**Product brief: six-axis arc-welding robot arm**

**Who needs it, and why**
- A rental firm hires out welding cells by the month. Crews change, arms get knocked, and units travel by crane and stand in store for weeks without power.

**What it must do**
- Carry a 6 kg tool, its centre of mass up to 150 mm beyond the tool flange and 50 mm off the flange's axis
- Reach 1,450 mm from the base axis to the wrist centre
- Turn at least ±150° at the base, to serve two tables, and turn the torch 360° in one pass
- Main axes at least 120°/s, wrist axes at least 150°/s
- Repeat within ±0.1 mm at the wire tip
- Work inside frames: at most 260 mm wide over the last 400 mm before the wrist centre, and no torch cable that catches on the work
- Carry a wire feeder of up to 10 kg, with at most 1.2 m of wire path from feeder to torch holder

**What it must fit**
- Floor plate: four M16 anchors on a 344 mm square; two 10 mm dowels 260 mm apart, on a line 192 mm from the centre
- Cabinet: six 220 V servo motors, 4,550 W together
- Feeder base: four M6 on 85 × 48 mm
- Torch sensor: 60 mm spigot, six M4 on a 72 mm circle, 4 mm dowel; 21 mm torch cable and 4 mm sensor lead

**Limits**
- 200 kg with feeder and torch
- Spatter and grinding dust; none of the 350 A welding current through the arm's metal
- ISO 10218-1
- Axis positions kept through weeks without power; parts that wear or run down changed on site

**Volume and cost**
- 600 a year; works cost under €9,000 without feeder and torch

**Maker**
- A mid-sized robot builder with machining, sheet-metal, welding, paint and assembly shops, and regional suppliers for castings, forgings, mouldings, extrusions, gears and rubber

**Design reasoning**

**What the arm has to hold**

The hardest static case is the arm stretched out level with the full tool and a 10 kg feeder. Link masses are estimates until parts are weighed: lower arm 28 kg, elbow with feeder 30 kg, forearm 12 kg, wrist 4.5 kg. About the shoulder (J2) that gives 9.81 × (28 × 0.302 + 30 × 0.624 + 12 × 1.004 + 4.5 × 1.354 + 6 × 1.567) ≈ 540 N m.

**Where the feeder and the torch cable go**

1. **The feeder rides behind the elbow.** Beside the shoulder on the turret it would be 1.28 m from the wrist at full reach, already past the 1.2 m limit. Behind the elbow the wire path is about 0.93 m.

2. **The torch cable runs inside the arm**, through J4, between two fork beams and down through the tool flange. Outside, a 21 mm cable would have to follow J4's 340° round the 100 mm forearm tube, 0.36 m at its own radius, and the loose loop for that would catch in frames.

3. **J4 has two nested passages.** A 30 mm phenolic conduit with a 26 mm bore takes the torch cable and sensor lead (21 + 4 mm). The wrist's leads lie round it in five loose turns. A fixed guard tube, 50 mm in bore, keeps them off the fast shaft. At ±170° the coil's radius changes only between 18 and 22 mm.

**Reach without a balancer or linkage**

4. **Proportions.** The shoulder stands 170 mm forward of J1, the lower arm is 594 mm long, and the forearm is 660 mm long and raised 190 mm. Reach is 170 + 594 + √(660² + 190²) = 1,451 mm. A lower arm of 590 mm would fall 3 mm short of the brief.

5. **The J3 drive sits at the elbow.** A parallel link would move its motor and reducer, about 8 kg, down to the shoulder. That saves some 48 N m, but J2's estimated 540 N m is within its reducer's 600 N m without it. The link would cost joints, bearings and range.

6. **Iron below the elbow, aluminium above.** Base, turret and lower arm are ductile iron; elbow, forearm and wrist are A356. Elbow and forearm castings weigh roughly 7 kg each. In iron they would gain some 23 kg and take J2 past 700 N m.

**Six drives from four motor sizes**

7. The cost aim decides the drives: J1 and J2 share one motor and one reducer type, and J5 and J6 share one motor type. J6 uses belt, bevel and spur gears in place of a third strain wave unit.

| Axis | Motor, ratio | Holding load | Rated | Speed, motor speed |
|---|---|---|---|---|
| J1 | 1,500 W, 121 | none from gravity | 600 N m | 145°/s, 2,920 rpm |
| J2 | 1,500 W, 121 | 540 N m | 600 N m | 133°/s, 2,680 rpm |
| J3 | 750 W, 121 | about 150 N m | 230 N m | 145°/s, 2,920 rpm |
| J4 | 400 W, 100 | about 25 N m | 43 N m | 217°/s, 3,620 rpm |
| J5 | 200 W, 83 | 21 N m | 25 N m | 172°/s, 2,390 rpm |
| J6 | 200 W, 30 | 3 N m | 9 N m | 500°/s, 2,500 rpm |

At J1 and J2 the 1,500 N m peak passes through nine M10 screws on a 100 mm circle. Each must clamp with 22 kN at 0.15 friction, about half of what a class 12.9 screw gives. J1's bearing sees about 670 N m of tilt from the arm at rest, to be confirmed against the supplier's moment rating.

**A slim fork with the motors at its root**

8. Both wrist motors lie across the forearm's root, 73 mm apart for 60 mm frames, and drive by belts in the beams. The fork is 234 mm wide over its covers. J5's reducer sits in one tip and a floating bearing in the other, so the reducer alone locates the wrist along the J5 axis.

9. J6's drive enters along the J5 axis. Backlash of 0.02 mm in each mesh gives 2.4 minutes at the flange, or 0.05 mm at the wire tip, 76 mm off axis. Shims set the bevel pair. An eccentric bush, turned by two screws from outside, sets the spur pair.

**Surviving hire**

10. **Stops.** J1 meets polyurethane buffers at about ±167°. J2 has buffers at both ends, J3 a steel block. J4 to J6 have no hard stops and rely on the controller's limits. The blocks stand in 5 mm pockets, whose flanks take the side force off the screws.

11. **Base cables.** Two trunks lie in a U-loop that rolls round the base's trough. This allows ±165° without slip rings.

12. **Welding current.** A phenolic adapter carries the torch sensor; a phenolic plate and insulating bushes carry the feeder.

13. **Spatter and dust.** A silicone shield shuts the forearm's tube round the conduit, lip seals close both ends of the J6 gear room, and covers close the belts.

14. **Position memory.** Two lithium cells, each with its own diode, keep the encoders' turn counts. Their panel comes 100 mm out while still plugged in.

**Making 600 a year**

- Links and forearm covers: sand castings, cored where hollow. Their shapes need draft and 2.5 mm of stock on milled faces. Die-casting tools would be hard to recover at this volume.
- Motor and reducer bores at J1 to J3: cut in one set-up, within 0.03 mm of one axis, because they centre the input gears.
- Lids, motor plates and brackets: laser-cut sheet, bent where needed.
- Shafts, cartridge, bush and tubes: turned. The J6 flange and pinion are also hobbed, hardened and ground.
- Wrist cap: milled from 6061.
- Bought: motors with brakes and absolute encoders, reducers, bearings, belts, pulleys, bevel gears, connectors, feeder, sensor and torch.

**Assembly and service**

1. Fit the J1 drive to the turret, then the turret to the base.
2. Fit connector panel, duct lid, J2 drive and lower arm.
3. Build the elbow on the bench and screw it to the arm.
4. Fit the forearm with its coiled leads, then shield and conduit.
5. Build the wrist and set its spur gears. Place it in the fork, then fit the J5 reducer, the shimmed trunnion, motors and belts.
6. Connect the harness, grease and close the covers.
7. Mount feeder, adapter, sensor and torch, and zero the axes; J6's zero mark is on the adapter.

The J4 belt is tightened behind a cover that comes off with three screws while the feeder stays. The arm lifts by four M12 eye bolts in its foot. They pull from below its centre of mass, so it could topple in the slings: before release, a lifting frame screwed to the same four threads must carry the eyes above the folded arm's centre of mass, with its screws worked out for the full weight.

**Check against the brief**

Two changes named in this text are not yet in the model: it lacks the lifting frame and the deeper belt room with its spare belt.

- Payload: at rest, J3 to J6 hold it by estimated masses, J5 with 4 N m in reserve. J2 keeps only 60 N m, a tenth, so it isn't shown until the links are weighed and its sum is run again. Fast moves and bearing loads are to be tested.
- Reach: met, 1,451 mm for 1,450 mm.
- Base turn: met, ±165° for ±150°. Torch turn: met by the joint's range, 440° for 360°; the torch cable's twist, up to 220° from J6 and 170° from J4 within 0.93 m, is to be tested.
- Speed: met by the ratings; slowest main axis 133°/s for 120°/s, slowest wrist axis 172°/s for 150°/s.
- Repeatability: to be tested.
- Width: met, 234 mm of at most 260 mm.
- Cable catching: to be tested. The cable is open between the fork beams.
- Feeder load and wire path: path met, about 0.93 m of at most 1.2 m; the bracket is to be tested with 10 kg.
- Floor plate: met, four 18 mm holes for M16 on a 344 mm square, two 10 mm dowel holes 260 mm apart, 192 mm from the centre.
- Feeder base: met, four M6 on 85 × 48 mm.
- Torch sensor: met, 60 mm seat, six M4 on a 72 mm circle, 4 mm dowel. Its cables: met, 21 + 4 = 25 mm in a 26 mm bore.
- Cabinet: met, 4,550 W at 220 V.
- Mass: to be weighed; the aim is 178 kg.
- Travel by crane: missed. The eye bolts alone pull from below the centre of mass. The lifting frame's shape, clear of the folded arm, and its screws have to be worked out for the full weight.
- Spatter, dust and insulation: to be tested.
- ISO 10218-1: to be assessed together with the cabinet. The strength of the mechanical stops at full load and speed has to be worked out first.
- Position memory: to be tested in store.
- Site service: the cells and the J5 and J6 belts are within reach; times to be tested. Missed for the J4 belt: it is endless and encircles the hollow shaft, so feeder, torch cable, conduit, guard tube and the wrist's leads must come out first. The elbow must be cast with a deeper belt room that holds a spare belt round the guard tube, tied clear of the pulleys; the next spare goes in when the wrist's leads are renewed. This moves the feeder back, so its gap to the lower arm at J3's upper stop must be checked, and the change must be tried through the cover.
- Cost: not costed; parts and hours have to be priced against the €9,000 before release. Shared drives, sand castings, flat sheet parts and the absent balancer serve it.

What remains, and how it is handled:

- Refitting the wrist cap may move the wire tip by up to about 0.4 mm (estimate), so the tool point is measured again.
- With J3 near its upper end, the feeder can meet the J2 motor's plug or the turret. This stays open until those poses are worked out and the controller blocks them.
- Small voids are possible at heavy places in the castings, so the first ones are sectioned.

design.py (build123d, millimetres) builds the pieces and their assembly, and ends with product, the parts list, where each made piece names the folder of its shop programs. Part 1 of 5:

FILE: design.py
import functools
import math
from collections import namedtuple

from build123d import *


# ---------------------------------------------------------------- axes and pose
# The arm reaches toward -x, its motors stand out toward -y, the lower arm lies toward +y.
SHOULDER_X, SHOULDER_Z = -170, 450  # J2 from the foot of J1
ARM_L = 594  # J2 to J3
ELBOW_RISE = 190  # J3 to the J4 axis
FOREARM_L = 660  # along J4 to the wrist centre
BASE_TURN = 30  # the connector box points this far round from the rear
LEAN, PITCH, ROLL, BEND = 3, 21, 2, 67  # lower arm forward, forearm down, J4, wrist down
DRAFT = 1.5
STOCK = 2.5  # on the machined faces of castings
PRESS, SEAT_PLAY = 0.01, 0.02  # ball bearings: the inner ring is tight on its journal (k5), the outer ring slides into its seat (H7)
SPIGOT_PLAY, TURNED_PLAY = 0.12, 0.04  # off the spigots that slide into milled and into turned bores
PILOT_PLAY = 0.02  # off the h7 spigots that centre a gear: of the motors, the cycloidal reducers' cases, the wrist's cap and its eccentric bush
COAXIAL = 0.03  # a motor's bore and its cycloidal reducer's are cut in one set-up, and lie within this of one axis
LEAD_IN = 0.8  # chamfer at the mouth of a fit
EDGE_BREAK = 0.3  # on the cut edges that a hand meets, of pieces too large to tumble
SHIM = 0.5  # middle size of the shims that set the bevel gears and the flange's bearings
ZERO_D, ZERO_DEPTH = 4, 3  # zero marks: two holes across a joint take a gauge's pins when the axis stands at zero

# ---------------------------------------------------------------- bought drives
Servo = namedtuple("Servo", "frame length cap cap_l flange spigot circle screw shaft shaft_l key key_l end_screw")
MOTOR_130 = Servo(130, 201, 80, 51, 12, 110, 145, 8, 22, 50, 6, 25, 6)  # J1, J2
MOTOR_80 = Servo(80, 180, 76, 28, 8, 70, 90, 6, 19, 40, 6, 25, 6)  # J3
MOTOR_60 = Servo(60, 161, 58, 26, 8, 50, 70, 4, 14, 30, 5, 16, 0)  # J4
MOTOR_60S = Servo(60, 130, 58, 26, 8, 50, 70, 4, 11, 30, 4, 16, 0)  # J5, J6
SPIGOT_H = 5
REAR_COVER, BRAKE_COVER, SEAM = 12, 8, 0.8  # lengths of a motor's end covers, and the groove at each joint of its case
SHOULDER_60, SEAL_RECESS_60 = 17, (28, 1)  # the J4 motor's shaft behind its shoulder, and the recess of its seal
SOCKETS_130 = ((82, 92), (180, 63))  # power and encoder socket: behind the flange, above the axis
PLUG_RISE, PLUG_REACH = 65, 45
KEY_SEAT = {3: (1.8, 1.4), 4: (2.5, 1.8), 5: (3, 2.3), 6: (3.5, 2.8)}  # DIN 6885: depth in shaft and hub

# Cycloidal reducers, along their axis from the motor's flange
Cycloid = namedtuple("Cycloid", "start seat head end face body flange circle screw carrier carrier_circle carrier_screw bore")
CYCLOID_600 = Cycloid(20, 42, 62, 76, 88, 160, 190, 175, 8, 126, 100, 10, 40)  # J1, J2
CYCLOID_245 = Cycloid(26, 50, 68, 80, 92, 120, 145, 133, 6, 96, 76, 8, 36)  # J3
CYCLOID_RATIO = 121
MOTOR_WALL, MOTOR_THREAD = 17, 10  # between a motor and its reducer's grease room; the motor's screws end blind in it
CARRIER_RECESS, CARRIER_GRIP = 10, 20
CASE_ANGLES = range(15, 360, 30)
CARRIER_ANGLES = [group + step for group in (90, 210, 330) for step in (-25, 0, 25)]
CORNERS = (45, 135, 225, 315)
DOWEL_ANGLE = 30

# Strain wave reducers, along their axis from the flange's seat
Wave = namedtuple("Wave", "flange flange_t circle screw screws body back front output face output_circle output_screw")
WAVE_J4 = Wave(142, 10, 130, 5, 12, 118, 40, 18, 104, 28, 76, 5)
WAVE_J5 = Wave(96, 7, 88, 4, 8, 78, 0, 28, 70, 32, 62, 3)
WAVE_RATIO = 50
WAVE_BORE, WAVE_STUB, WAVE_STUB_L = 57, 67, 14  # the hollow input of J4
J4_OUTPUT_ANGLES = [22.5 + 45 * k for k in range(8)]
J5_OUTPUT_ANGLES = [-45 + 22.5 * k for k in range(13)]  # the wrist's leg covers the other three holes

# HTD belt stages: pitch, teeth of the driven pulley, of the motor's, of the belt
Stage = namedtuple("Stage", "pitch driven driver belt")
STAGE_J4, STAGE_J5, STAGE_J6 = Stage(5, 48, 24, 82), Stage(3, 40, 24, 268), Stage(3, 72, 24, 237)
HTD = {3: (0.38, 1.25, 2, 0.8), 5: (0.57, 2.2, 3, 1.2)}  # pitch line over the teeth, groove depth and width, belt's back
BELT_W, PULLEY_HUB, PULLEY_FACE, PULLEY_RIM = 9, 7.5, 10.5, 1
PULLEY_L = PULLEY_HUB + PULLEY_FACE + 2 * PULLEY_RIM
BELT_PLANE = PULLEY_HUB + PULLEY_RIM + PULLEY_FACE / 2
PLATE_T = 4  # sliding motor plates

FOOT, FOOT_T, RELIEF, ANCHOR, ANCHOR_D = 430, 20, 5, 344, 18  # four M16 anchors on a square
BOWL_R, BOWL_TOP, BOWL_WALL, BOWL_MOUTH = 200, 180, 7, 135
BOX_X, BOX_W, BOX_TOP, BOX_MID = 270, 220, 132, 67  # connector box
PANEL_T, PANEL_H, PANEL_OUT = 5, 124, 100  # the plate comes this far out with its trunks on, and lays the cells bare
PANEL_SCREWS = [(u, v) for u in (-101, 101) for v in (-44, 0, 44)]
SOCKET_AT, SOCKET_W, SOCKET_L = (-64, -12), 32, (103, 83)  # screw holes of heavy connectors, sizes 16B and 10B
BOARD_AT, BOARD_W, BOARD_H, BOARD_T, BOARD_HOLES, STANDOFF = 54, 70, 90, 1.6, (61, 81), 10
BOARD_TERMINAL, TERMINAL_PITCH = (-29, 20), 5  # its first pole
CELLS_X, CELL_PLUS, CELL_PEGS = (-5, 15), -24, ((-6, 2.75), (6, 49.25))  # AA holders, and their pegs from the plus pole
STOP_W, STOP_L, STOP_H, STOP_PITCH, STOP_SINK = 27, 42, 49, 24, 9  # stop blocks of J1 and J3
STOP_POCKET, STOP_PLAY, STOP_THREAD = 5, 0.1, 17  # each stands in a pocket, whose flanks take the blow off its screws
J1_STOP_R, J1_STOP_Z = 232, 136
BUFFER_D, BUFFER_H, BUFFER_STUD, BUFFER_Z = 40, 24, 10, 27  # buffers of J1 and J2; those of J1 above their block's foot
TROUGH_Z, FIXTURE_CIRCLE, FIXTURE_D, BASE_CLIP_R, BASE_CLIP_ANGLE = 16, 224, 8, 128, -55
MOUTH_T = 9  # the bowl's top wall
DRAIN_Z, DRAIN_INNER, DRAIN_OUTER = 62, 188, 207  # J1's grease is piped out to a plug in the bowl's side
FLOOR_DOWELS = [(-192, -130), (-192, 130)]  # find the robot's place on its plate again
EYE_GRID = (268, 384)  # M12 for four eye bolts DIN 580, round the folded robot's centre of mass; their rings turn 4 mm clear of the bowl, and they come out once it stands
J1_ZERO = (-172, 43)  # a 6 mm pin drops through the turret's ear into the base

# ---------------------------------------------------------------- turret
J1_MOTOR_Z = 194
J2_MOTOR_Y = -44
DECK_LOW, DECK_PARTING, DECK_TOP, DECK_SIDE = 184, 215, 240, 160
DRUM_R, DRUM_NEAR, DRUM_FAR = 103, -36, 32
TOWER_R, WELL_R, LEDGE_Z, CREST_Z, TOWER_BLEND = 97, 87, 354, 380, 7
DUCT_TOP, DUCT_RIM, LID_T = 298, 12, 2
DUCT_SCREWS = [(84, -118), (147, -119), (190, -76), (190, 10), (189, 96), (124, 162), (-36, 163), (-132, 161), (-132, 108), (56, 106)]
J1_LEAD_HOLE, J1_LEAD_D = (128, 100, 25), 7  # in the duct's lid
DUCT_BLOCK, DUCT_BLOCK_AT, DUCT_BLOCK_SCREWS = (60, 40, 60), (42, 134), [(-24, 0), (24, 0)]  # connector under the lid
DUCT_PLUGS = [(141, 256, 22), (121, 243, 14), (130, 279, 9), (119, 275, 7), (141, 279, 9), (150, 273, 7)]  # y, z and lead: both trunks, J1, J2
HARNESS_THREAD, HARNESS_NUT, HARNESS_PLUG_L, HARNESS_RISE = 32, 38, 56, 26  # the arm harness's round plugs
LID_CLIP, LID_CLIP_RISE, LID_CLIP_TURN = DUCT_SCREWS[6], 16, -37  # this lid screw also holds the harness's clip, on a spacer in line with the plug; both aim the loop away from the arm
J1_PLUG, TURRET_CLIP, DUCT_FLOOR, LID_EARTH = (0, -74), (178, 50), 223, (-17, 119)
OUTLET, BUSH_D = (20, -107, 272), 22  # the J2 leads leave here
OUTLET_HOLES, OUTLET_SIDE = [(58, 288), (81, 266)], -128  # two small holes in the outlet's near side
REAR_STOP, REAR_STOP_Z = (-75, 76), 349  # the arm's edges meet the J2 buffers just past its range
FRONT_STOP, FRONT_STOP_TILT, FRONT_STOP_T = (-135, 65, 307), 36, 24

# ---------------------------------------------------------------- lower arm
ARM_BOSS_Y, ARM_INNER_Y, ARM_PARTING, ARM_WALL = 34, 50, 60, 6
ARM_HUB_R, ARM_HEAD_R = 90, 62
ARM_STOP = (-3, ARM_L - 106)
ARM_SLOTS = ((14, 212), (20, 428))  # the core's windows in the outer face
ARM_CLIPS, ARM_CLIP_TURN = ((-29, 212), (-27.5, 232)), 4  # close together, which leaves the harness a long loop over each joint
ARM_EARTH = (-30.5, 192)
SLEEVE_SCREWS = ((56, 334), (56, 360))  # of the bracket that holds the welding sleeve behind the harness's loops
SHELF_Z, SHELF_L, SHELF_W, SHELF_T, SHELF_R, SHELF_END = 380, 78, 24, 4, 5, 12  # that bracket
ARM_TOOLING = ((-52, 74), (58, 74), (-40, ARM_L - 52), (44, ARM_L - 52))  # holes that the fixture's screws pass
ARM_TOOLING_Y, TOOLING_SINK = (119.5, 119.5, 107.8, 107.8), 1  # their mouths in the sloping outer face are countersunk
ARM_CLIP_Y, HARNESS_D, SLEEVE_D = 121, 26, 36
POWER_D, SIGNAL_D = 22, 14  # the two trunks through J1 share a clip of the sleeve's size

# ---------------------------------------------------------------- elbow
J3_MOTOR_Y, CUP_Y, CUP_R, ELBOW_DRUM_R = -48, -71, 73, 80
BARREL_R, BARREL_FRONT, BARREL_REAR = 79, -187, 18
BARREL_PADS, PAD_TOP, PAD_W, PAD_L, PAD_SLOPE, PAD_ROUND = (-76, 1), 282, 14, 74, 8, 4
WING_FRONT, WING_FLOOR, WING_TIP = -27, -19, -162
J4_SEAT_X, J4_RING, J4_BEARING_X = -167, 11, -36
PULLEY_GAP = 1.5  # a support ring on the shoulder of the J4 motor's shaft keeps the pulley this far off the spigot
J4_PULLEY_X = WING_FLOOR + SPIGOT_H + PULLEY_GAP
J4_PLATE_SCREWS = [(u, v) for u in (41, 55) for v in (-16, 16)]  # from the motor's axis
BELT_LID_T = 5
BELT_LID_SCREWS, BELT_SEAM = [(72, 0), (36, 62), (-42, 58), (-42, -58), (36, -62)], -48
BELT_COVER_SCREWS = [(-130, 39), (-155, 0), (-130, -39)]  # all beside the feeder, so that the cover comes off with it in place
GUARD_D, GUARD_WALL, GUARD_FRONT, GUARD_TURN = 55, 2.5, -208, -20
GUARD_JOURNAL, GUARD_PRESS, GUARD_SOCKET, GUARD_RUN = 54.5, 0.05, 7, 16  # the tube's turned ends
GUARD_PILOT, GUARD_FLANGE_X, GUARD_FLANGE_T, GUARD_CIRCLE, GUARD_ANGLES = 132, 0, 10, 119, (-50, 35, 118)
CONDUIT_D, CONDUIT_BORE, CONDUIT_FRONT, CONDUIT_REAR, CONDUIT_PLAY = 30, 26, -442, 27.5, 0.4  # the torch cable's own way through J4
WRIST_LEAD_D, LEAD_R, LEAD_TIE = 5.5, 18, (15, 42)  # the wrist's leads with their braided sleeves; where they enter the guard tube; their tie
LEAD_TURN_Z = 105.5  # they turn up out of the junction box from here, or lower
COIL_TURNS, COIL_R, COIL_SLANT, COIL_X = 5, 19.8, 76, -12.5  # they lie in a loose coil round the conduit, as slack for J4
COIL_EASE, COIL_STEPS = 3, 58  # corners of the coil's run-in and of its turns
JUNCTION_Y, JUNCTION_FRONT, JUNCTION_LOW, JUNCTION_HIGH, JUNCTION_REAR = -72, -143, 70, 124, 10
JUNCTION_SCREWS = [(x, z) for x in (-134, 2) for z in (79, 115)]
HARNESS_PORT, PORT_D, LEAD_PORT, ELBOW_EARTH = (-78, 93), 32.5, (25, 100), (-122, 107.5)
ELBOW_BLOCK_X, ELBOW_BLOCK_Y, ELBOW_BLOCK_SCREWS = (-112, -58), (-52, -11), [(-104, 93), (-52, 93)]  # connector in the box
ELBOW_PLUG_Y, ELBOW_PLUG_Z, BRANCH_PLUG_L = (-45, -32, -19), (107, 96, 85), 14  # its nine keyed plugs lie open under the lid
BRACKET_T, BRACKET_R, BRACKET_LUG = 5, 6, 80
RIB_NEAR, RIB_FAR, CHEEK_FAR = -6, 14, 30
STOP_CHEEK = [(50, 49), (BRACKET_LUG, 71, 3), (71, 83, 3), (41, 61)]  # meets the arm's block 1 degree past J3's range, before the feeder meets the arm
BRACKET_SCREWS = [(x, z) for x in (51, 71) for z in (80, 104)]
LUG, LUG_Y, LUG_PITCH = (-20, -87), -30, 28  # cable lug under the drum

# ---------------------------------------------------------------- wire feeder
FEEDER_FRONT, FEEDER_REAR, FEEDER_LOW, FEEDER_TOP = 34, 342, 130, 329
FEEDER_NEAR, FEEDER_SEAM, FEEDER_FAR, FEEDER_BULGE, FEEDER_FLARE = -108, -37, 44, 65, 5
FEEDER_HINGES, FEEDER_LATCH = (112, 264), (186, 176)
FEEDER_SCREWS = [(x, y) for x in (100, 185) for y in (-22, 26)]
FEEDER_STUDS = ((-20, 168), (-12, 144), (22, 156))  # welding cable, gas hose and control lead, in the rear face
TRAY_REAR, TRAY_FAR = 205, 40
INSULATOR_T, FEEDER_BUSH_D, FEEDER_BUSH_L = 3, 9, 7.5  # keep the welding circuit off the robot; each bush reaches through the bracket into the plate
FEEDER_BUSH_HOLE, FEEDER_COLLAR, FEEDER_BUSH_T = 9.2, 22, 3
WASHER_M4, WASHER_M5, WIDE_WASHER_M6 = (4.3, 9, 0.8), (5.3, 10, 1), (6.4, 18, 1.6)  # ISO 7089 and ISO 7093: bore, outside, thickness
TRAY_TOP = FEEDER_LOW - INSULATOR_T
FEEDER_SEAM_SCREWS = [(-31, 288), (-31, 266)]

# ---------------------------------------------------------------- forearm, from the wrist centre
TIP_R, FORK_TOP, FORK_LOW, FORK_REAR = 62, 106, 13, 445
FAR_INNER, FAR_OUTER, NEAR_INNER, NEAR_OUTER = 62, 90, -90, -118
FORK_WALL, FORK_SWELL, ROOT_X, MOUTH = 6, 2.3, 248, (154, 232)  # root wall on the axis; the tube's slanted mouth
TUBE_R, DISC_R, DISC_FRONT, DISC_SEAT, DISC_REAR = 50, 78, 444, 451, 470
TUBE_HOLE_X, TUBE_HOLE_ANGLE = 381, 195  # small hole in the tube's near side
TIP_HOLE = (-57, 57, 0)  # and one in the front of the far tip's boss
J5_SEAT_Y, J6_SEAT_Y, J5_BOSS_Y, J6_BOSS_Y = 66, -94, 38, -84
J5_PULLEY_Y, J6_PULLEY_Y, WRIST_MOTOR_Z = 74, -102.5, 60
NEAR_BEARING_Y, TRUNNION_FLOAT = -88, 1  # its outer ring is free along the axis; the reducer alone locates the wrist
SHIELD_X, SHIELD_T, SHIELD_HOLES = 224, 8, [(0, 0, CONDUIT_D + CONDUIT_PLAY)]  # shuts the tube's mouth round the torch conduit
FOREARM_EARTH, EARTH_WAY = (412, 60), (380, 60)  # stud in the near belt pocket, and its lead's hole
CABLE_BORE, COLLAR_D, COLLAR_T, BUSH_PRESS = 60, 64, 2, 0.09  # seat of the guard tube's bush
PLATE_L, PLATE_W, PLATE_SLOTS = 96, 60, (80, 40)
COVER_H, COVER_RIM, COVER_SEAT, COVER_WALL = 13, 4, 4.5, 4
COVER_SCREWS = [(21, 54), (242, 99), (433, 79), (435, 22), (264, 19.5), (45, -37), (-54, -13.5)]

# ---------------------------------------------------------------- wrist, from the wrist centre
EAR_R, EAR_INNER, EAR_OUTER, LEG_W = 43, 20, 36, 52
RING_R, RING_TOP, RING_FACE, CAP_FACE, LOBE_R, RING_EDGE = 57, -70, -103, -127, 22, 2
COLUMN_R, COLUMN_TOP, NEAR_EAR_R, NEAR_EAR_Y = 20, 24, 28, -80
MODULE, PINION_Z, GEAR_Z, BEVEL_Z = 1, 18, 90, (15, 30)
BACKLASH = 0.02  # of each mesh, as set by the eccentric bush and the shims: 2.4 minutes at the flange, 0.05 at the wire's tip
ECCENTRIC, ECCENTRIC_D, ECCENTRIC_NOSE, ECCENTRIC_TOP, ECCENTRIC_BORE = 0.3, 28, 1.5, -57, 14
ADJUSTER_Z, ADJUSTER_PITCH, ADJUSTER_FLAT, ADJUSTER_W = -64, 12, 9, 7  # two set screws bear on a flat of the eccentric bush, one each side of its axis
ADJUSTER_SEAT, ADJUSTER_L = 19, 10  # their spot faces on the column's rear, and their length
PINION_Y = -MODULE * (PINION_Z + GEAR_Z) / 2
GEAR_ROOM, GEAR_TOP, GEAR_LOW, FLANGE_Z, FLANGE_BORE = 95, -87, -97, -136, 40
UPPER_RING_Z, LOWER_RING_Z, SEAL_Z = -85, -116, -126.5  # undersides of the flange's bearings and seal
PINION_BEARINGS, INPUT_BEARINGS = (-27 - SHIM, -83), (-82, -95)
CARTRIDGE_END, CARTRIDGE_CIRCLE = -101, 44
CAP_CIRCLE, FLANGE_CIRCLE = 104, 50
SEAL_TRACK, TOP_TRACK = 58, 48  # smaller than the journals, so that the bearings pass without scoring them
LOW_SEAL, TOP_SEAL = (SEAL_TRACK, 75, 8), (TOP_TRACK, 62, 6)  # shaft, bore, width
TOP_SEAL_Z, TOP_LIP_GAP = -71.5, 0.4  # the upper seal's back lies under a lip of the wrist, which keeps spatter off it
CAP_DOWEL_ANGLE, CAP_LEAD_IN = 165, 0.4
LOBE_SCREW_EDGE, ECCENTRIC_LEAD_IN = 4, 0.3  # they leave a land for the sealant between the eccentric seat and the cap's screw in the lobe
WRIST_PLUG_ANGLES = (75, 105)  # fill and vent of the gear room
ADAPTER_D, ADAPTER_TOP, ADAPTER_LOW, ADAPTER_GROOVE = 90, -132, -157, -146
SENSOR_SPIGOT, SENSOR_RECESS, SENSOR_CIRCLE, SENSOR_GRIP = 60, 4, 72, 19
INSERT_D, INSERT_L, CLAMP_RING_T = 6, 12, 2  # steel takes the adapter's threads and lies under its screws' heads
NUT_LOW, NECK_BEND, NECK_KNEE, NOZZLE_START, WIRE_TIP = -284, 31, (-7, -322), 62, 162

X, Y, Z = Vector(1, 0, 0), Vector(0, 1, 0), Vector(0, 0, 1)
BASE = Rot(0, 0, BASE_TURN)
TURRET = Location()
ARM = Pos(SHOULDER_X, 0, SHOULDER_Z) * Rot(0, -LEAN, 0)
ELBOW = ARM * Pos(0, 0, ARM_L) * Rot(0, LEAN - PITCH, 0)
FOREARM = ELBOW * Pos(-FOREARM_L, 0, ELBOW_RISE) * Rot(ROLL, 0, 0)
WRIST = FOREARM * Rot(0, 90 - BEND, 0)


# ================================================================ sketches and features
def polar(r, degrees):
    return r * math.cos(math.radians(degrees)), r * math.sin(math.radians(degrees))


def on(at, way):
    """The plane through a point that faces the given way."""
    return Plane(origin=at, z_dir=way, x_dir=Y if abs(way.X) > 0.9 else X)


def level(z):
    return Plane.XY.offset(z)


def side(y):
    """Sketch plane at y, drawn in x and z."""
    return Plane.XZ.offset(-y)


def across(x):
    """Sketch plane at x, drawn in y and z."""
    return Plane.YZ.offset(x)


def spots(plane, points):
    return [plane.from_local_coords(tuple(p)) for p in points]


def circle_of(plane, d, angles):
    return spots(plane, [polar(d / 2, a) for a in angles])


def grid(w, h, u=0, v=0):
    return [(u + i * w / 2, v + j * h / 2) for i, j in ((-1, -1), (1, -1), (1, 1), (-1, 1))]


def frame(u0, u1, v0, v1, r=0):
    return [(u0, v0, r), (u1, v0, r), (u1, v1, r), (u0, v1, r)]


def hub(u, v, r):
    """A circle that an outline wraps round; other nodes are corners (u, v) or (u, v, radius)."""
    return (u, v, r, True)


def rounds(nodes, inset=0):
    """An anticlockwise outline as its rounds: (start, middle, end, radius), joined by straight lines."""
    wrap = [n[2] if len(n) > 3 else 0 for n in nodes]
    heading = [math.atan2(b[1] - a[1], b[0] - a[0]) + math.asin((ra - rb) / math.dist(a[:2], b[:2]))
               for a, b, ra, rb in zip(nodes, nodes[1:] + nodes[:1], wrap, wrap[1:] + wrap[:1])]
    result = []
    for k, node in enumerate(nodes):
        into, u, v = heading[k - 1], node[0], node[1]
        turn = (heading[k] - into) % math.tau if wrap[k] else (heading[k] - into + math.pi) % math.tau - math.pi
        r = wrap[k]
        if not r:
            r = math.copysign(node[2], turn) if len(node) > 2 else 0
            if r * turn <= inset * turn or not r:
                r = inset
            u, v = u - r * math.sin(into + turn / 2) / math.cos(turn / 2), v + r * math.cos(into + turn / 2) / math.cos(turn / 2)
        r -= inset
        result.append((*[(u + r * math.sin(into + turn * t), v - r * math.cos(into + turn * t)) for t in (0, 0.5, 1)], r))
    return result


def outline(nodes, inset=0):
    parts, edges = rounds(nodes, inset), []
    for (start, middle, end, r), following in zip(parts, parts[1:] + parts[:1]):
        if r:
            edges.append(Edge.make_three_point_arc(start, middle, end))
        if math.dist(end, following[0]) > 1e-6:
            edges.append(Edge.make_line(end, following[0]))
    return Face(Wire(edges))


def lean(height, degrees=DRAFT):
    return abs(height) * math.tan(math.radians(degrees))


def turned(plane, profile, mode=Mode.ADD):
    """Revolves a profile of (radius, height) about the plane's normal."""
    section = Plane(origin=plane.origin, x_dir=plane.x_dir, z_dir=-plane.y_dir)
    revolve(section * outline(profile), Axis(plane.origin, plane.z_dir), mode=mode)


def prism(sketch_plane, nodes, start, end, inset=0, mode=Mode.ADD):
    extrude(sketch_plane(start) * outline(nodes, inset), amount=abs(end - start), dir=(sketch_plane(end).origin - sketch_plane(start).origin).normalized(), mode=mode)


def drafted(sketch_plane, nodes, parting, *ends, inset=0, draft=DRAFT, edge=0, mode=Mode.ADD):
    """An outline drawn with draft from its parting to one or two ends, whose edges may be rounded."""
    with BuildPart(mode=Mode.PRIVATE) as block:
        loft([sketch_plane(h) * outline(nodes, inset + lean(h - parting, draft)) for h in sorted({parting, *ends})], ruled=True)
        if edge:
            fillet([e for e in block.edges() if any(all(abs(sketch_plane(h).to_local_coords(e @ t).Z) < 1e-4 for t in (0, 0.5, 1)) for h in ends)], edge)
    add(block.part, mode=mode)


def pins(points, way, d, length, mode=Mode.SUBTRACT):
    """Cylinders from each point, into the face that looks the given way."""
    with Locations(*[on(p, way) for p in points]):
        Cylinder(d / 2, length, align=(Align.CENTER, Align.CENTER, Align.MAX), mode=mode)


def slot(a, b, w):
    return [hub(*a, w / 2), hub(*b, w / 2)]


# Machined features. "way" points out of the metal, toward the spindle.
Seat = namedtuple("Seat", "at way d depth fit lead_in", defaults=(0, False, LEAD_IN))  # a round floor; a fit has a lead-in
Flat = namedtuple("Flat", "plane way nodes grow height", defaults=(0, 8))  # a faced area or pocket
Holes = namedtuple("Holes", "points way d depth kind", defaults=("drill",))  # drill, blind, sink, countersink, ream, tap, tap through
BackFace = namedtuple("BackFace", "at way radius angles d width")  # the far side of a wall, cut by a disc on an arc
THREAD_PITCH = {3: 0.5, 4: 0.7, 5: 0.8, 6: 1, 8: 1.25, 10: 1, 12: 1.75}  # M10 is the plugs' fine thread
TAP_DRILL = {3: 2.5, 4: 3.3, 5: 4.2, 6: 5, 8: 6.8, 10: 9, 12: 10.2}
CLEARANCE = {3: 3.4, 4: 4.5, 5: 5.5, 6: 6.6, 8: 9, 10: 11}
POINT, JIG_POINT = math.tan(math.radians(20)), math.tan(math.radians(31))  # of a 140 and a 118 degree drill


def pilot(holes):
    """Diameter and full depth of the drill that goes before a tap or reamer."""
    if holes.kind == "ream":
        return round(holes.d - 0.2, 1), holes.depth + 1
    return TAP_DRILL[holes.d], holes.depth + 3 * THREAD_PITCH[holes.d]


def machine(cuts):
    """Takes the machined features out of the part that is being built."""
    for cut in cuts.values():
        if isinstance(cut, Seat):
            r, c = cut.d / 2, cut.lead_in * cut.fit
            mouth = [(r, -c), (r + c, 0), (r + c, 0.1)] if c else [(r, 2 * STOCK + 1)]
            turned(on(cut.at, cut.way), [(0, -cut.depth), (r, -cut.depth), *mouth, (0, mouth[-1][1])], Mode.SUBTRACT)
        elif isinstance(cut, Flat):
            extrude(cut.plane * outline(cut.nodes, -cut.grow), amount=cut.height, dir=cut.way, mode=Mode.SUBTRACT)
        elif isinstance(cut, BackFace):
            with BuildSketch(on(cut.at, cut.way), mode=Mode.PRIVATE) as swept:
                if cut.angles:
                    SlotArc(Edge.make_three_point_arc(*[polar(cut.radius, a) for a in (cut.angles[0], sum(cut.angles) / 2, cut.angles[1])]), cut.d)
                else:
                    Circle(cut.radius + cut.d / 2)
            extrude(swept.sketch, amount=cut.width, dir=-cut.way, mode=Mode.SUBTRACT)
        else:
            r, floor = cut.d / 2, [(0, -cut.depth), (cut.d / 2, -cut.depth)]
            if cut.kind in ("tap", "ream"):
                d, depth = pilot(cut)
                floor = [(0, -depth - d / 2 * POINT), (d / 2, -depth), (d / 2, -cut.depth), (r, -cut.depth)]
            elif cut.kind == "blind":
                floor = [(0, -cut.depth - r * JIG_POINT), (r, -cut.depth)]
            elif cut.kind == "countersink":
                r += cut.depth + 0.5
            elif cut.kind != "sink":
                floor = [(0, -cut.depth - 1), (r, -cut.depth - 1)]
            with BuildPart(mode=Mode.PRIVATE) as hole:
                turned(Plane.XY, [*floor, (r, 0.5), (0, 0.5)])
            with Locations(*[on(p, cut.way) for p in cut.points]):
                add(hole.part, mode=Mode.SUBTRACT)


def along(plane, height):
    return plane.offset(height).origin


def zero_mark(at, way):
    return Holes([Vector(at)], way, ZERO_D, ZERO_DEPTH, "blind")


def stop_seat(plane, way, run_out):
    """Pocket and threads for a stop block, whose length lies along the plane's second axis."""
    floor, w, length = plane.offset(-STOP_POCKET * way.dot(plane.z_dir)), (STOP_W + STOP_PLAY) / 2, (STOP_L + STOP_PLAY) / 2 + run_out
    return {
        "stop pocket": Flat(floor, way, frame(-w, w, -length, length, 4 + run_out)),
        "stop screws": Holes(spots(floor, STOP_SCREWS), way, 8, STOP_THREAD, "tap"),
    }


def reducer_housing(name, joint, motor, gear, face):
    """Motor spigot, reducer seat and the ring of case screws of a cycloidal joint."""
    way = joint.z_dir
    cuts = {f"{name} housing face": Seat(along(joint, face), way, gear.flange + 22)}
    if face > gear.seat:
        cuts[f"{name} flange seat"] = Seat(along(joint, face), way, gear.flange + 1, face - gear.seat)
    return cuts | {
        f"{name} reducer bore": Seat(along(joint, gear.seat), way, gear.body, gear.seat - MOTOR_WALL, True),
        f"{name} motor bore": Seat(along(joint, MOTOR_WALL), way, motor.spigot, MOTOR_WALL + STOCK + 0.5, True),
        f"{name} case screws": Holes(circle_of(joint.offset(gear.seat), gear.circle, CASE_ANGLES), way, gear.screw, 2 * gear.screw + 2, "tap"),
    }


def motor_seat(name, joint, motor):
    """From the motor's side: its blind threads, and the lead-in that its O-ring needs."""
    return {
        f"{name} motor lead-in": Seat(joint.origin, -joint.z_dir, motor.spigot, 1, True),
        f"{name} motor screws": Holes(circle_of(joint, motor.circle, CORNERS), -joint.z_dir, motor.screw, MOTOR_THREAD, "tap"),
    }


def carrier_seat(name, joint, gear, boss):
    """Recess, screw holes, dowel hole and grease outlet for a reducer's carrier, and the face under the screws' heads."""
    way, floor = -joint.z_dir, joint.offset(gear.face)
    return {
        f"{name} boss face": Seat(along(floor, -CARRIER_RECESS), way, boss),
        f"{name} carrier recess": Seat(along(floor, -CARRIER_RECESS), way, gear.carrier, CARRIER_RECESS, True),
        f"{name} carrier screws": Holes(circle_of(floor, gear.carrier_circle, CARRIER_ANGLES), way, CLEARANCE[gear.carrier_screw], CARRIER_GRIP + STOCK),
        f"{name} dowel": Holes(circle_of(floor, gear.carrier_circle, [DOWEL_ANGLE]), way, 6, 8.5, "ream"),
        f"{name} grease outlet": Holes([floor.origin], way, 10, CARRIER_GRIP + STOCK, "tap through"),
        f"{name} screw seat": Seat(along(floor, CARRIER_GRIP), -way, gear.carrier_circle + 2 * gear.carrier_screw),
    }


def reducer_room(joint, motor, gear, face):
    """The cored room of a cycloidal joint, with stock on every wall."""
    spigot, body, flange = motor.spigot / 2 - STOCK, gear.body / 2 - STOCK, gear.flange / 2 - STOCK
    top = [(body, gear.seat + STOCK, 2), (flange, gear.seat + STOCK, 2), (flange, face + 12)] if face > gear.seat else [(body, face + 12)]
    turned(joint, [(0, -12), (spigot, -12), (spigot, MOTOR_WALL + STOCK, 2), (body, MOTOR_WALL + STOCK, 2), *top, (0, face + 12)])


def belt_layout(stage):
    """Pitch radii, the centre distance that the belt's length gives, and the slant of its runs."""
    r1, r2 = stage.driven * stage.pitch / math.tau, stage.driver * stage.pitch / math.tau
    centres = stage.belt * stage.pitch / 2
    for _ in range(20):
        slant = math.asin((r1 - r2) / centres)
        centres = (stage.belt * stage.pitch - r1 * (math.pi + 2 * slant) - r2 * (math.pi - 2 * slant)) / (2 * math.cos(slant))
    return r1, r2, centres, slant


# ================================================================ base
J1 = on((0, 0, J1_MOTOR_Z), -Z)
STOP_SCREWS = [(0, -STOP_PITCH / 2), (0, STOP_PITCH / 2)]
BASE_STOP = Plane((J1_STOP_R, 0, J1_STOP_Z), Y, Z)
BASE_PAD = frame(J1_STOP_R - 22, J1_STOP_R + 22, -25, 25, 4)  # under the stop
PEDESTAL_TOP = J1_MOTOR_Z - CYCLOID_600.face + CARRIER_RECESS
PEDESTAL_UNDER = J1_MOTOR_Z - CYCLOID_600.face - CARRIER_GRIP
PANEL = on((BOX_X, 0, BOX_MID), X)
FIXTURE_HOLES = Holes(circle_of(level(RELIEF), FIXTURE_CIRCLE, range(22, 360, 45)), -Z, FIXTURE_D, TROUGH_Z - RELIEF)
FOOT_BOSSES = [*grid(ANCHOR, ANCHOR), *grid(*EYE_GRID)]
BASE_CUTS = {
    "foot": Flat(level(0), -Z, frame(-FOOT / 2, BOX_X, -FOOT / 2, FOOT / 2), 10),
    **carrier_seat("J1", J1, CYCLOID_600, 152),
    "clip screw": Holes(circle_of(level(RELIEF), 2 * BASE_CLIP_R, [BASE_CLIP_ANGLE]), -Z, 6, TROUGH_Z - RELIEF, "tap through"),
    "floor dowels": Holes(spots(level(0), FLOOR_DOWELS), -Z, 10, FOOT_T + 1, "ream"),
    "J1 zero hole": Holes(spots(level(BOWL_TOP), [J1_ZERO]), Z, 6, 5, "ream"),
    "drain seat": Holes([Vector(0, DRAIN_OUTER + STOCK, DRAIN_Z)], Y, 20, STOCK, "sink"),
    "drain plug": Holes([Vector(0, DRAIN_OUTER, DRAIN_Z)], Y, 10, DRAIN_OUTER - DRAIN_INNER, "tap through"),
    "anchor and eye seats": Holes(spots(level(FOOT_T + 3 + STOCK), FOOT_BOSSES), Z, 40, STOCK, "sink"),
    "eye threads": Holes(spots(level(0), grid(*EYE_GRID)), -Z, 12, FOOT_T + 3 + STOCK, "tap through"),
    "anchor holes": Holes(spots(level(0), grid(ANCHOR, ANCHOR)), -Z, ANCHOR_D, FOOT_T + 3),
    "stop pad": Flat(level(J1_STOP_Z), Z, frame(J1_STOP_R - 27, J1_STOP_R + 31, -34, 34, 9)),
    **stop_seat(BASE_STOP, Z, 3),
    "panel face": Flat(PANEL, X, frame(-BOX_W / 2, BOX_W / 2, -BOX_MID, BOX_TOP - BOX_MID), 10),
    "panel screws": Holes(spots(PANEL, PANEL_SCREWS), X, 5, 12, "tap"),
}


@functools.cache
def base_skin():
    with BuildPart() as skin:
        drafted(level, frame(-FOOT / 2, FOOT / 2, -FOOT / 2, FOOT / 2, 43), FOOT_T / 2, -STOCK, FOOT_T)
        fillet(skin.edges().group_by(Axis.Z)[-1], 4)
        turned(Plane.XY, [(0, FOOT_T - 1), (BOWL_R + 10, FOOT_T - 1), (BOWL_R + 10, FOOT_T), (BOWL_R + 4, FOOT_T, 6), (BOWL_R, BOWL_TOP, 14), (0, BOWL_TOP)])
        with BuildPart() as box:
            drafted(level, frame(120, BOX_X + STOCK + 3, -BOX_W / 2 - 3, BOX_W / 2 + 3, 8), FOOT_T / 2, -STOCK, BOX_TOP)
            fillet(box.edges().group_by(Axis.Z)[-1], 3)
        drafted(level, BASE_PAD, BOX_TOP - 1, J1_STOP_Z + STOCK, draft=5)
        drafted(level, frame(-15, 15, BOWL_R - 6, DRAIN_OUTER + STOCK + 1, 4), FOOT_T - 1, DRAIN_Z + 16, edge=3)
        with Locations(*spots(level(FOOT_T - 1), FOOT_BOSSES)):
            Cone(21, 17.5, 4 + STOCK, align=(Align.CENTER, Align.CENTER, Align.MIN))
        under = PEDESTAL_UNDER - STOCK  # the hollow of the pedestal and the relief of the foot
        turned(Plane.XY, [(0, -5), (188, -5), (182, RELIEF, 3), (86, RELIEF, 6), (63, under, 3), (0, under)], Mode.SUBTRACT)
    return skin.part


@functools.cache
def base_room():
    """The harness trough round the pedestal, and the connector box."""
    top, recess = PEDESTAL_TOP + STOCK, CYCLOID_600.carrier / 2 - STOCK
    with BuildPart() as room:
        turned(Plane.XY, [(0, top - CARRIER_RECESS), (recess, top - CARRIER_RECESS, 2), (recess, top, 2), (73, top, 2), (73, PEDESTAL_UNDER - 6, 20), (93, TROUGH_Z, 8),
                          (BOWL_R + 4 - BOWL_WALL, TROUGH_Z, 8), (BOWL_R - BOWL_WALL, BOWL_TOP - MOUTH_T, 8), (BOWL_MOUTH, BOWL_TOP - MOUTH_T, 3), (BOWL_MOUTH, BOWL_TOP + 12), (0, BOWL_TOP + 12)])
        prism(across, frame(-BOX_W / 2 + 7, BOX_W / 2 - 7, TROUGH_Z - 1, BOX_TOP - 7, 6), 130, BOX_X - 18)
        prism(across, frame(-BOX_W / 2 + 17, BOX_W / 2 - 17, TROUGH_Z, BOX_TOP - 12, 6), BOX_X - 20, BOX_X + 15)
        prism(level, frame(185, J1_STOP_R + 22, -17, 17, 6), BOX_TOP - 26, BOX_TOP, mode=Mode.SUBTRACT)  # under the stop
        prism(level, frame(185, J1_STOP_R + 28, -26, 26, 6), BOX_TOP - 11, BOX_TOP, mode=Mode.SUBTRACT)
        pins([Vector(0, BOWL_R + 10, DRAIN_Z)], Y, 22, BOWL_R + 10 - DRAIN_INNER)
        pins([Vector(0, 90, DRAIN_Z)], Y, 24, 30, Mode.ADD)  # the drain's tube leaves the pedestal here
    return room.part


def make_base():
    with BuildPart() as base:
        add(base_skin())
        add(base_room(), mode=Mode.SUBTRACT)
        machine({"fixture holes": FIXTURE_HOLES, **BASE_CUTS})
    return base.part


# Flat sheet pieces: outline, round holes (u, v, d), other openings, thickness
Plate = namedtuple("Plate", "nodes holes openings t")


def flat_plate(plate):
    with BuildPart() as sheet:
        with BuildSketch():
            add(outline(plate.nodes))
            for u, v, d in plate.holes:
                with Locations((u, v)):
                    Circle(d / 2, mode=Mode.SUBTRACT)
            for opening in plate.openings:
                add(outline(opening), mode=Mode.SUBTRACT)
        extrude(amount=plate.t)
    return sheet.part


def sized(points, d):
    return [(u, v, d) for u, v in points]


SOCKET_SCREWS = [p for u, length in zip(SOCKET_AT, SOCKET_L) for p in grid(SOCKET_W, length, u)]
BOARD_SCREWS = grid(*BOARD_HOLES, BOARD_AT)
EARTH_SCREW = (BOARD_AT, 0)
CONNECTOR_PLATE = Plate(frame(-BOX_W / 2 + 2, BOX_W / 2 - 2, -PANEL_H / 2, PANEL_H / 2, 5), sized(PANEL_SCREWS, CLEARANCE[5]),
                        [frame(u - 18, u + 18, 9.5 - length / 2, length / 2 - 9.5, 2) for u, length in zip(SOCKET_AT, SOCKET_L)], PANEL_T)
CONNECTOR_PLATE_CUTS = {
    "socket screws": Holes(spots(level(PANEL_T), SOCKET_SCREWS), Z, 4, PANEL_T, "tap through"),
    "standoffs": Holes(spots(level(PANEL_T), BOARD_SCREWS), Z, 3, PANEL_T, "tap through"),
    "earth screw": Holes(spots(level(PANEL_T), [EARTH_SCREW]), Z, 5, PANEL_T, "tap through"),
}


def make_connector_plate():
    with BuildPart() as plate:
        add(flat_plate(CONNECTOR_PLATE))
        machine(CONNECTOR_PLATE_CUTS)
    return plate.part


def make_battery_board():  # keeps the encoders' turn counts
    pegs = [(x + u, CELL_PLUS + v) for x in CELLS_X for u, v in CELL_PEGS]
    return flat_plate(Plate(frame(-BOARD_W / 2, BOARD_W / 2, -BOARD_H / 2, BOARD_H / 2, 2), sized(grid(*BOARD_HOLES), 3.2) + sized(pegs, 2.6), [], BOARD_T))


STOP_OUTLINE = frame(-STOP_W / 2, STOP_W / 2, -STOP_L / 2, STOP_L / 2, 4)
STOP_CUTS = {
    "counterbores": Holes(spots(level(STOP_H), STOP_SCREWS), Z, 14, STOP_SINK, "sink"),
    "screw holes": Holes(spots(level(STOP_H - STOP_SINK), STOP_SCREWS), Z, CLEARANCE[8], STOP_H - STOP_SINK),
}
BUFFER_THREAD = Holes([Vector(STOP_W / 2, 0, BUFFER_Z)], X, 8, STOP_W, "tap through")


def make_stop_block():
    with BuildPart() as block:
        prism(level, STOP_OUTLINE, 0, STOP_H)
        machine(STOP_CUTS)
    return block.part


def make_buffer_block():  # the base's stop, with a buffer on either flank
    with BuildPart() as block:
        add(make_stop_block())
        machine({"buffers": BUFFER_THREAD})
    return block.part


# ================================================================ turret
J2 = on((SHOULDER_X, J2_MOTOR_Y, SHOULDER_Z), Y)
DECK = [(-146, 36, 20), (-146, -42, 20), (-112, -92, 60), (-44, -DECK_SIDE - STOCK, 8), (76, -DECK_SIDE - STOCK, 8), (150, -80, 40), (150, 80, 40), (76, 152, 30), (-50, 152, 30), (-118, 92, 60)]
DUCT = [(76, -126, 6), (150, -126, 14), (197, -80, 14), (197, 100, 14), (128, 170, 14), (-140, 170, 8), (-140, 100, 8), (56, 100, 12), (104, 44, 12), (104, -44, 12), (76, -84, 8)]
DUCT_BLOCK_HOLES = [(DUCT_BLOCK_AT[0] + u, DUCT_BLOCK_AT[1] + v) for u, v in DUCT_BLOCK_SCREWS]
DUCT_LID = Plate(DUCT, [*sized([*DUCT_SCREWS, LID_EARTH], CLEARANCE[5]), *sized(DUCT_BLOCK_HOLES, CLEARANCE[4]), J1_LEAD_HOLE, (*DUCT_BLOCK_AT, PORT_D)], [], LID_T)
TURRET_STOP = Plane((-J1_STOP_R, 0, DECK_LOW - 1), Y, -Z)
FRONT_STOP_FACE = Plane(FRONT_STOP, Y, -X.rotate(Axis.Y, FRONT_STOP_TILT))
J2_PLUGS = [Vector(SHOULDER_X, DRUM_NEAR, SHOULDER_Z + s * 82) for s in (1, -1)]
TURRET_CUTS = {
    **reducer_housing("J1", J1, MOTOR_130, CYCLOID_600, CYCLOID_600.seat),
    "J1 fill plug": Holes([Vector(*J1_PLUG, J1_MOTOR_Z - MOTOR_WALL)], -Z, 10, MOTOR_WALL + STOCK, "tap through"),
    "stop pad": Flat(level(DECK_LOW - 1), -Z, frame(-J1_STOP_R - 31, -J1_STOP_R + 31, -34, 34, 9)),
    **stop_seat(TURRET_STOP, -Z, 3),
    "J1 zero hole": Holes(spots(level(DECK_LOW + 1), [J1_ZERO]), -Z, 6, DECK_PARTING - DECK_LOW, "ream"),
    "clip screw": Holes(spots(level(DECK_PARTING), [TURRET_CLIP]), -Z, 6, DUCT_FLOOR - DECK_PARTING, "tap through"),
    "J1 motor face": BackFace(J1.origin, -Z, 34.5, None, 100, 4),
    "duct rim": Flat(level(DUCT_TOP), Z, DUCT, 2, 4),
    "duct screws": Holes(spots(level(DUCT_TOP), DUCT_SCREWS), Z, 5, 10, "tap"),
    **motor_seat("J1", J1, MOTOR_130),
    **reducer_housing("J2", J2, MOTOR_130, CYCLOID_600, DRUM_FAR - J2_MOTOR_Y),
    "J2 motor face": Seat(J2.origin, -Y, 184),
    **motor_seat("J2", J2, MOTOR_130),
    "J2 plug seats": Holes(J2_PLUGS, -Y, 16, 1, "sink"),
    "J2 plugs": Holes([p + Y for p in J2_PLUGS], -Y, 10, 9, "tap"),
    "side pad": Flat(side(-DECK_SIDE), -Y, frame(-60, 92, DECK_LOW - 6, DECK_TOP + 6)),
    "side recess": Flat(side(-DECK_SIDE + 2), -Y, frame(-26, 50, DECK_LOW - 10, DECK_TOP - 10, 6)),
}
TURRET_HOLES = {
    "J2 zero mark": zero_mark((SHOULDER_X - DRUM_R, DRUM_FAR - 7, SHOULDER_Z), -X),
    "drum's top": Holes([Vector(SHOULDER_X, DRUM_NEAR + 12, SHOULDER_Z + DRUM_R)], Z, 6, 8, "blind"),
    "outlet's side": Holes(spots(side(OUTLET_SIDE), OUTLET_HOLES), -Y, 5, 3.5, "blind"),
    "rear buffer": Holes(spots(level(REAR_STOP_Z), [REAR_STOP]), Z, 8, BUFFER_STUD + 3, "tap"),
    "front buffer": Holes([FRONT_STOP_FACE.origin], FRONT_STOP_FACE.z_dir, 8, BUFFER_STUD + 3, "tap"),
}
TURRET_HOLES |= {f"mouth in the {name}": TURRET_HOLES[name]._replace(depth=2 * EDGE_BREAK, kind="countersink") for name in ("J2 zero mark", "drum's top", "outlet's side")}


def shoulder_outline(front, near, r):
    return [(front, DRUM_FAR - 1, 5), (front, near, 6), hub(0, 0, r), (-100, DRUM_FAR - 1, 8)]

@functools.cache
def turret_skin():
    with BuildPart() as skin:
        loft([level(DECK_TOP - 4) * outline(shoulder_outline(-184, -63, TOWER_R)), level(LEDGE_Z) * outline(shoulder_outline(-221, -54, TOWER_R - 2.2))], ruled=True)
        fillet(skin.edges().group_by(Axis.Z)[-1], 4)
        with BuildPart() as foot:  # the tower blends into the deck
            add(skin.part)
            prism(level, frame(-260, 160, -160, 160), DECK_TOP - 4, DECK_TOP)
            fillet(foot.faces().filter_by(Plane.XY).sort_by(Axis.Z)[1].inner_wires()[0].edges(), TOWER_BLEND)
            drafted(level, DECK, DECK_TOP - 2, DECK_TOP + 2 * TOWER_BLEND, inset=5, draft=10, mode=Mode.INTERSECT)
        with BuildPart() as crest:  # shields the J1 motor
            turned(Plane.XY, [(0, LEDGE_Z - 30), (TOWER_R - 2.2, LEDGE_Z - 30), (TOWER_R - 3.4, CREST_Z), (0, CREST_Z)])
            prism(side, [(-52, LEDGE_Z - 30), (64, LEDGE_Z - 30), (58, CREST_Z - 1, 14), (-22, CREST_Z - 1, 14), (-52, LEDGE_Z - 6)], -110, -40, mode=Mode.INTERSECT)
        drafted(level, [(60, -130), (230, -130), (230, 130), (-130, 130), (-130, DRUM_FAR + 4), (60, DRUM_FAR + 4)], DUCT_TOP - 4, CREST_Z + 5, draft=-3, mode=Mode.SUBTRACT)
        with BuildPart() as deck:
            drafted(level, DECK, DECK_PARTING, DECK_LOW, DECK_TOP)
            fillet(deck.edges().group_by(Axis.Z)[-1], 5)
        drafted(level, frame(-J1_STOP_R - 26, -120, -32, 29, 10), DECK_PARTING, DECK_LOW + 1, DECK_TOP - 2, edge=3)  # nose
        drafted(level, frame(-J1_STOP_R - 22, -J1_STOP_R + 22, -25, 25, 4), DECK_LOW + 6, DECK_LOW - 1 - STOCK, draft=5)
        drafted(level, frame(-208, -120, -48, 0, 10), DECK_PARTING, DECK_LOW + 1.5, DECK_TOP - 2.5, edge=3)  # foot of the pillar
        drafted(level, frame(J1_ZERO[0] - 10, J1_ZERO[0] + 10, 16, J1_ZERO[1] + 10, 8), DECK_PARTING, DECK_LOW + 1)  # ear for the J1 zero pin
        turned(on((*REAR_STOP, 0), Z), [(0, DECK_TOP - 4), (BUFFER_D / 2 + 2, DECK_TOP - 4), (BUFFER_D / 2, REAR_STOP_Z), (0, REAR_STOP_Z)])  # post of the rear buffer
        extrude(FRONT_STOP_FACE * outline(frame(DRUM_FAR - 6 - FRONT_STOP[1], BUFFER_D / 2 + 2, -BUFFER_D / 2, BUFFER_D / 2, 3)), amount=FRONT_STOP_T, dir=-FRONT_STOP_FACE.z_dir)  # web of the front buffer
        turned(Plane.XY, [(0, J1_MOTOR_Z - CYCLOID_600.seat - STOCK), (100, J1_MOTOR_Z - CYCLOID_600.seat - STOCK), (101, DECK_LOW + 2), (0, DECK_LOW + 2)])
        drafted(level, DUCT, DECK_PARTING, DUCT_TOP + STOCK, inset=-lean(DUCT_TOP - DECK_PARTING))
        drafted(level, [(OUTLET[0], -129, 6), (90, -129, 6), (130, -40, 6), (130, 120, 6), (-70, 120, 6), (-70, 40, 6), (OUTLET[0], -60, 6)], DECK_TOP - 6, DUCT_TOP - 2, edge=2)
        turned(side(0).shift_origin((SHOULDER_X, 0, SHOULDER_Z)), [(0, -DRUM_FAR - STOCK), (DRUM_R, -DRUM_FAR - STOCK), (DRUM_R, -DRUM_NEAR, 4), (0, -DRUM_NEAR)])
        prism(side, [(-220, LEDGE_Z - 6), (-110, LEDGE_Z - 6), (-90, 400), (-240, 400), (-238, 374)], DRUM_NEAR + 1, DRUM_FAR - 2)  # the drum's neck
        pad = MOTOR_130.frame / 2 + 3
        drafted(side, frame(SHOULDER_X - pad, SHOULDER_X + pad, SHOULDER_Z - pad, SHOULDER_Z + pad, 14), DRUM_NEAR + 1, J2_MOTOR_Y - STOCK, draft=8)
        with BuildPart(mode=Mode.SUBTRACT) as pocket:  # in the front of the pillar
            prism(side, [(-240, DECK_TOP + 6), (-176, DECK_TOP + 6), (-194, 336), (-240, 336)], -42, 21)
            fillet(pocket.edges(), 4)
    return skin.part


@functools.cache
def turret_rooms():
    """Under the deck with pillar and cable duct; the J1 motor's well; the J2 drum."""
    with BuildPart() as ways:
        prism(level, DECK, DECK_LOW - 12, DECK_TOP - 8, inset=9)
        prism(level, [(-166, -52, 5), (-30, -82, 5), (-30, 23, 5), (-166, 23, 5)], DECK_LOW - 12, 300)
        prism(level, frame(-200, -150, -39, 20, 5), DECK_LOW - 12, DECK_TOP - 10)
        prism(level, [(-178, -46, 5), (-30, -80, 5), (-30, 22, 5), (-178, 22, 5)], 298, LEDGE_Z - 9)
        prism(level, [(OUTLET[0] + 7, -121, 4), (148, -121, 10), (191, -78, 10), (191, 98, 10), (125, 164, 10), (-134, 164, 4), (-134, 106, 4), (OUTLET[0] + 7, 106, 4)], DUCT_FLOOR, DUCT_TOP - 14)
        prism(level, DUCT, DUCT_TOP - 16, DUCT_TOP + 12, inset=DUCT_RIM)
        pins([Vector(OUTLET) - 8 * X], -X, BUSH_D, 28, Mode.ADD)
        turned(Plane.XY, [(0, 150), (101.5, 150), (101.5, J1_MOTOR_Z + 4, 6), (WELL_R + 8, J1_MOTOR_Z + 14, 6), (WELL_R + 8, LEDGE_Z), (0, LEDGE_Z)], Mode.SUBTRACT)
        pins([Vector(*REAR_STOP, REAR_STOP_Z - 24)], Z, 23, REAR_STOP_Z - DECK_TOP - 12, Mode.ADD)  # the rear buffer's post is hollow
    with BuildPart() as well:
        reducer_room(J1, MOTOR_130, CYCLOID_600, CYCLOID_600.seat)
        turned(Plane.XY, [(0, J1_MOTOR_Z + STOCK), (WELL_R, J1_MOTOR_Z + STOCK, 2), (WELL_R, CREST_Z + 2), (0, CREST_Z + 2)])
        prism(across, frame(-25, 25, J1_MOTOR_Z + SOCKETS_130[0][0] - 26, CREST_Z, 6), 60, 120)  # the power plug lies in the duct
    with BuildPart() as drum:
        reducer_room(J2, MOTOR_130, CYCLOID_600, DRUM_FAR - J2_MOTOR_Y)
    return ways.part, well.part, drum.part


def make_turret():
    with BuildPart() as turret:
        add(turret_skin())
        for room in turret_rooms():
            add(room, mode=Mode.SUBTRACT)
        machine(TURRET_CUTS | TURRET_HOLES)
    return turret.part


def make_duct_lid():
    return flat_plate(DUCT_LID)


# ================================================================ lower arm
J2_ON_ARM = on((0, J2_MOTOR_Y, 0), Y)
J3_ON_ARM = on((0, J3_MOTOR_Y, ARM_L), Y)
ARM_OUTLINE = [hub(0, 0, ARM_HUB_R), (85, 330, 1500), hub(0, ARM_L, ARM_HEAD_R), (-37, 370, 1000)]
ARM_THICKNESS = [(20, -120), (78, -120), (121, 70, 200), (110, 300, 1500), (112, ARM_L - 90, 300), (92, ARM_L + 90), (20, ARM_L + 90)]  # (y, z)
TOOLING_HOLES = Holes(spots(side(ARM_INNER_Y), ARM_TOOLING), -Y, 8, 72)
ARM_STOP_FACE = Plane((ARM_STOP[0], ARM_INNER_Y - 1, ARM_STOP[1]), X, -Y)
ARM_PAD = frame(ARM_STOP[0] - 20, ARM_STOP[0] + 20, ARM_STOP[1] - 26, ARM_STOP[1] + 26, 4)  # under the stop
ARM_BOSSES, ARM_BOSS_D = [*ARM_CLIPS, *SLEEVE_SCREWS, ARM_EARTH], 21
ARM_CUTS = {
    **carrier_seat("J2", J2_ON_ARM, CYCLOID_600, 176),
    **carrier_seat("J3", J3_ON_ARM, CYCLOID_245, 122),
    "stop pad": Flat(ARM_STOP_FACE, -Y, frame(-27, 27, -33, 33, 9)),
    **stop_seat(ARM_STOP_FACE, -Y, 0),
    "clip and earth seats": Holes(spots(side(ARM_CLIP_Y + STOCK), ARM_BOSSES), Y, 24, STOCK, "sink"),
    "clip and bracket screws": Holes(spots(side(ARM_CLIP_Y), ARM_CLIPS + SLEEVE_SCREWS), Y, 6, 12, "tap"),
    "earth screw": Holes(spots(side(ARM_CLIP_Y), [ARM_EARTH]), Y, 5, 10, "tap"),
}
ARM_HOLES = {"J2 zero mark": zero_mark((-ARM_HUB_R, ARM_PARTING, 0), -X), "J3 zero mark": zero_mark((ARM_HEAD_R, ARM_PARTING, ARM_L), X),
             "tooling holes' mouths": Holes([Vector(u, y, v) for (u, v), y in zip(ARM_TOOLING, ARM_TOOLING_Y)], Y, TOOLING_HOLES.d, TOOLING_SINK, "countersink")}


@functools.cache
def arm_skin():
    with BuildPart() as skin:
        drafted(side, ARM_OUTLINE, ARM_PARTING, ARM_INNER_Y, 130)
        prism(across, ARM_THICKNESS, -120, 120, mode=Mode.INTERSECT)
        fillet([e for e in skin.edges() if (e @ 0).Y > ARM_PARTING + 5 and (e @ 1).Y > ARM_PARTING + 5 and abs((e % 0.5).X) < 0.9999 or (e @ 0).Y > ARM_PARTING + 5 and (e @ 1).Y > ARM_PARTING + 5 and e.geom_type != GeomType.LINE], 10)
        fillet(skin.edges().group_by(Axis.Y)[0], 4)
        for joint, gear, boss, pocket in ((J2_ON_ARM, CYCLOID_600, ARM_HUB_R - 9, 72), (J3_ON_ARM, CYCLOID_245, ARM_HEAD_R - 7, 48)):
            face = joint.offset(gear.face - CARRIER_RECESS)
            rise, recess, floor = ARM_INNER_Y - ARM_BOSS_Y, gear.carrier / 2 - STOCK, CARRIER_RECESS + CARRIER_GRIP + STOCK
            turned(face, [(0, CARRIER_RECESS - STOCK), (recess - 1, CARRIER_RECESS - STOCK, 2), (recess, -STOCK), (boss - 0.6, -STOCK), (boss, rise, 2), (boss + 2.2, rise), (boss + 2.2, rise + 1), (0, rise + 1)])
            turned(face, [(0, floor), (pocket, floor, 2), (pocket + 2.5, 100), (0, 100)], Mode.SUBTRACT)  # room for the screws' heads
        drafted(side, ARM_PAD, ARM_INNER_Y + 1, ARM_INNER_Y - 1 - STOCK, draft=10)
        drafted(side, frame(3, 34, 106, 157, 6), ARM_INNER_Y - 1, ARM_INNER_Y + 1.5, draft=30, mode=Mode.SUBTRACT)  # type plate recess
        with Locations(*[on(p, Y) for p in spots(side(104), ARM_BOSSES)]):
            Cone(12, ARM_BOSS_D / 2, ARM_CLIP_Y + STOCK - 104, align=(Align.CENTER, Align.CENTER, Align.MIN))
    return skin.part


@functools.cache
def arm_room():
    with BuildPart() as room:
        prism(side, ARM_OUTLINE, ARM_INNER_Y + ARM_WALL, 130, inset=ARM_WALL + 1.5)
        prism(across, ARM_THICKNESS, -120, 120, inset=ARM_WALL, mode=Mode.INTERSECT)
        prism(side, frame(-120, 120, 84, ARM_L - 58), 40, 140, mode=Mode.INTERSECT)
        fillet(room.edges().filter_by(lambda e: e.geom_type != GeomType.LINE or abs((e % 0.5).X) < 0.9999 or not 90 < e.center().Z < ARM_L - 64).filter_by(lambda e: abs((e % 0.5).Y) < 0.9), 4)
        for u, v in ARM_SLOTS:
            prism(side, slot((u, v - 42), (u, v + 42), 40), 90, 135)
        drafted(side, frame(ARM_STOP[0] - 23, ARM_STOP[0] + 23, ARM_STOP[1] - 31, ARM_STOP[1] + 31, 12), ARM_INNER_Y, ARM_INNER_Y + 29, draft=20, mode=Mode.SUBTRACT)
        pins(spots(side(140), ARM_BOSSES), Y, 18, 41)
    return room.part


def make_lower_arm():
    with BuildPart() as arm:
        add(arm_skin())
        add(arm_room(), mode=Mode.SUBTRACT)
        machine({"tooling holes": TOOLING_HOLES, **ARM_CUTS, **ARM_HOLES})
    return arm.part


SHELF_X, SHELF_FOOT, SHELF_TIP = SLEEVE_SCREWS[0][0], SLEEVE_SCREWS[0][1] - SHELF_END, ARM_CLIP_Y + SHELF_L
SHELF_SCREW = (SHELF_X, SHELF_TIP - SHELF_END)


def make_sleeve_bracket():
    left, right, inner, under = SHELF_X - SHELF_W / 2, SHELF_X + SHELF_W / 2, ARM_CLIP_Y + SHELF_T, SHELF_Z - SHELF_T
    with BuildPart() as bracket:
        prism(across, [(ARM_CLIP_Y, SHELF_FOOT), (inner, SHELF_FOOT), (inner, under, SHELF_R), (SHELF_TIP, under), (SHELF_TIP, SHELF_Z), (ARM_CLIP_Y, SHELF_Z, SHELF_R + SHELF_T)], left, right)
        fillet(bracket.edges().filter_by(Axis.Y).group_by(Axis.Z)[0] + bracket.edges().filter_by(Axis.Z).group_by(Axis.Y)[-1], SHELF_R)
        pins(spots(side(inner), SLEEVE_SCREWS), Y, CLEARANCE[6], SHELF_T)
        pins(spots(level(SHELF_Z), [SHELF_SCREW]), Z, CLEARANCE[5], SHELF_T)
    return bracket.part


# ================================================================ elbow
J3 = on((0, J3_MOTOR_Y, 0), Y)
J4 = on((J4_SEAT_X, 0, ELBOW_RISE), -X)
J4_MOTOR_Y = -belt_layout(STAGE_J4)[2]
J3_PLUGS = circle_of(J3, 102, (90, 270))  # fill and vent


def barrel(x):
    """Sketch plane at x, drawn in y and z from the J4 axis."""
    return Plane(origin=(x, 0, ELBOW_RISE), x_dir=Y, z_dir=X)
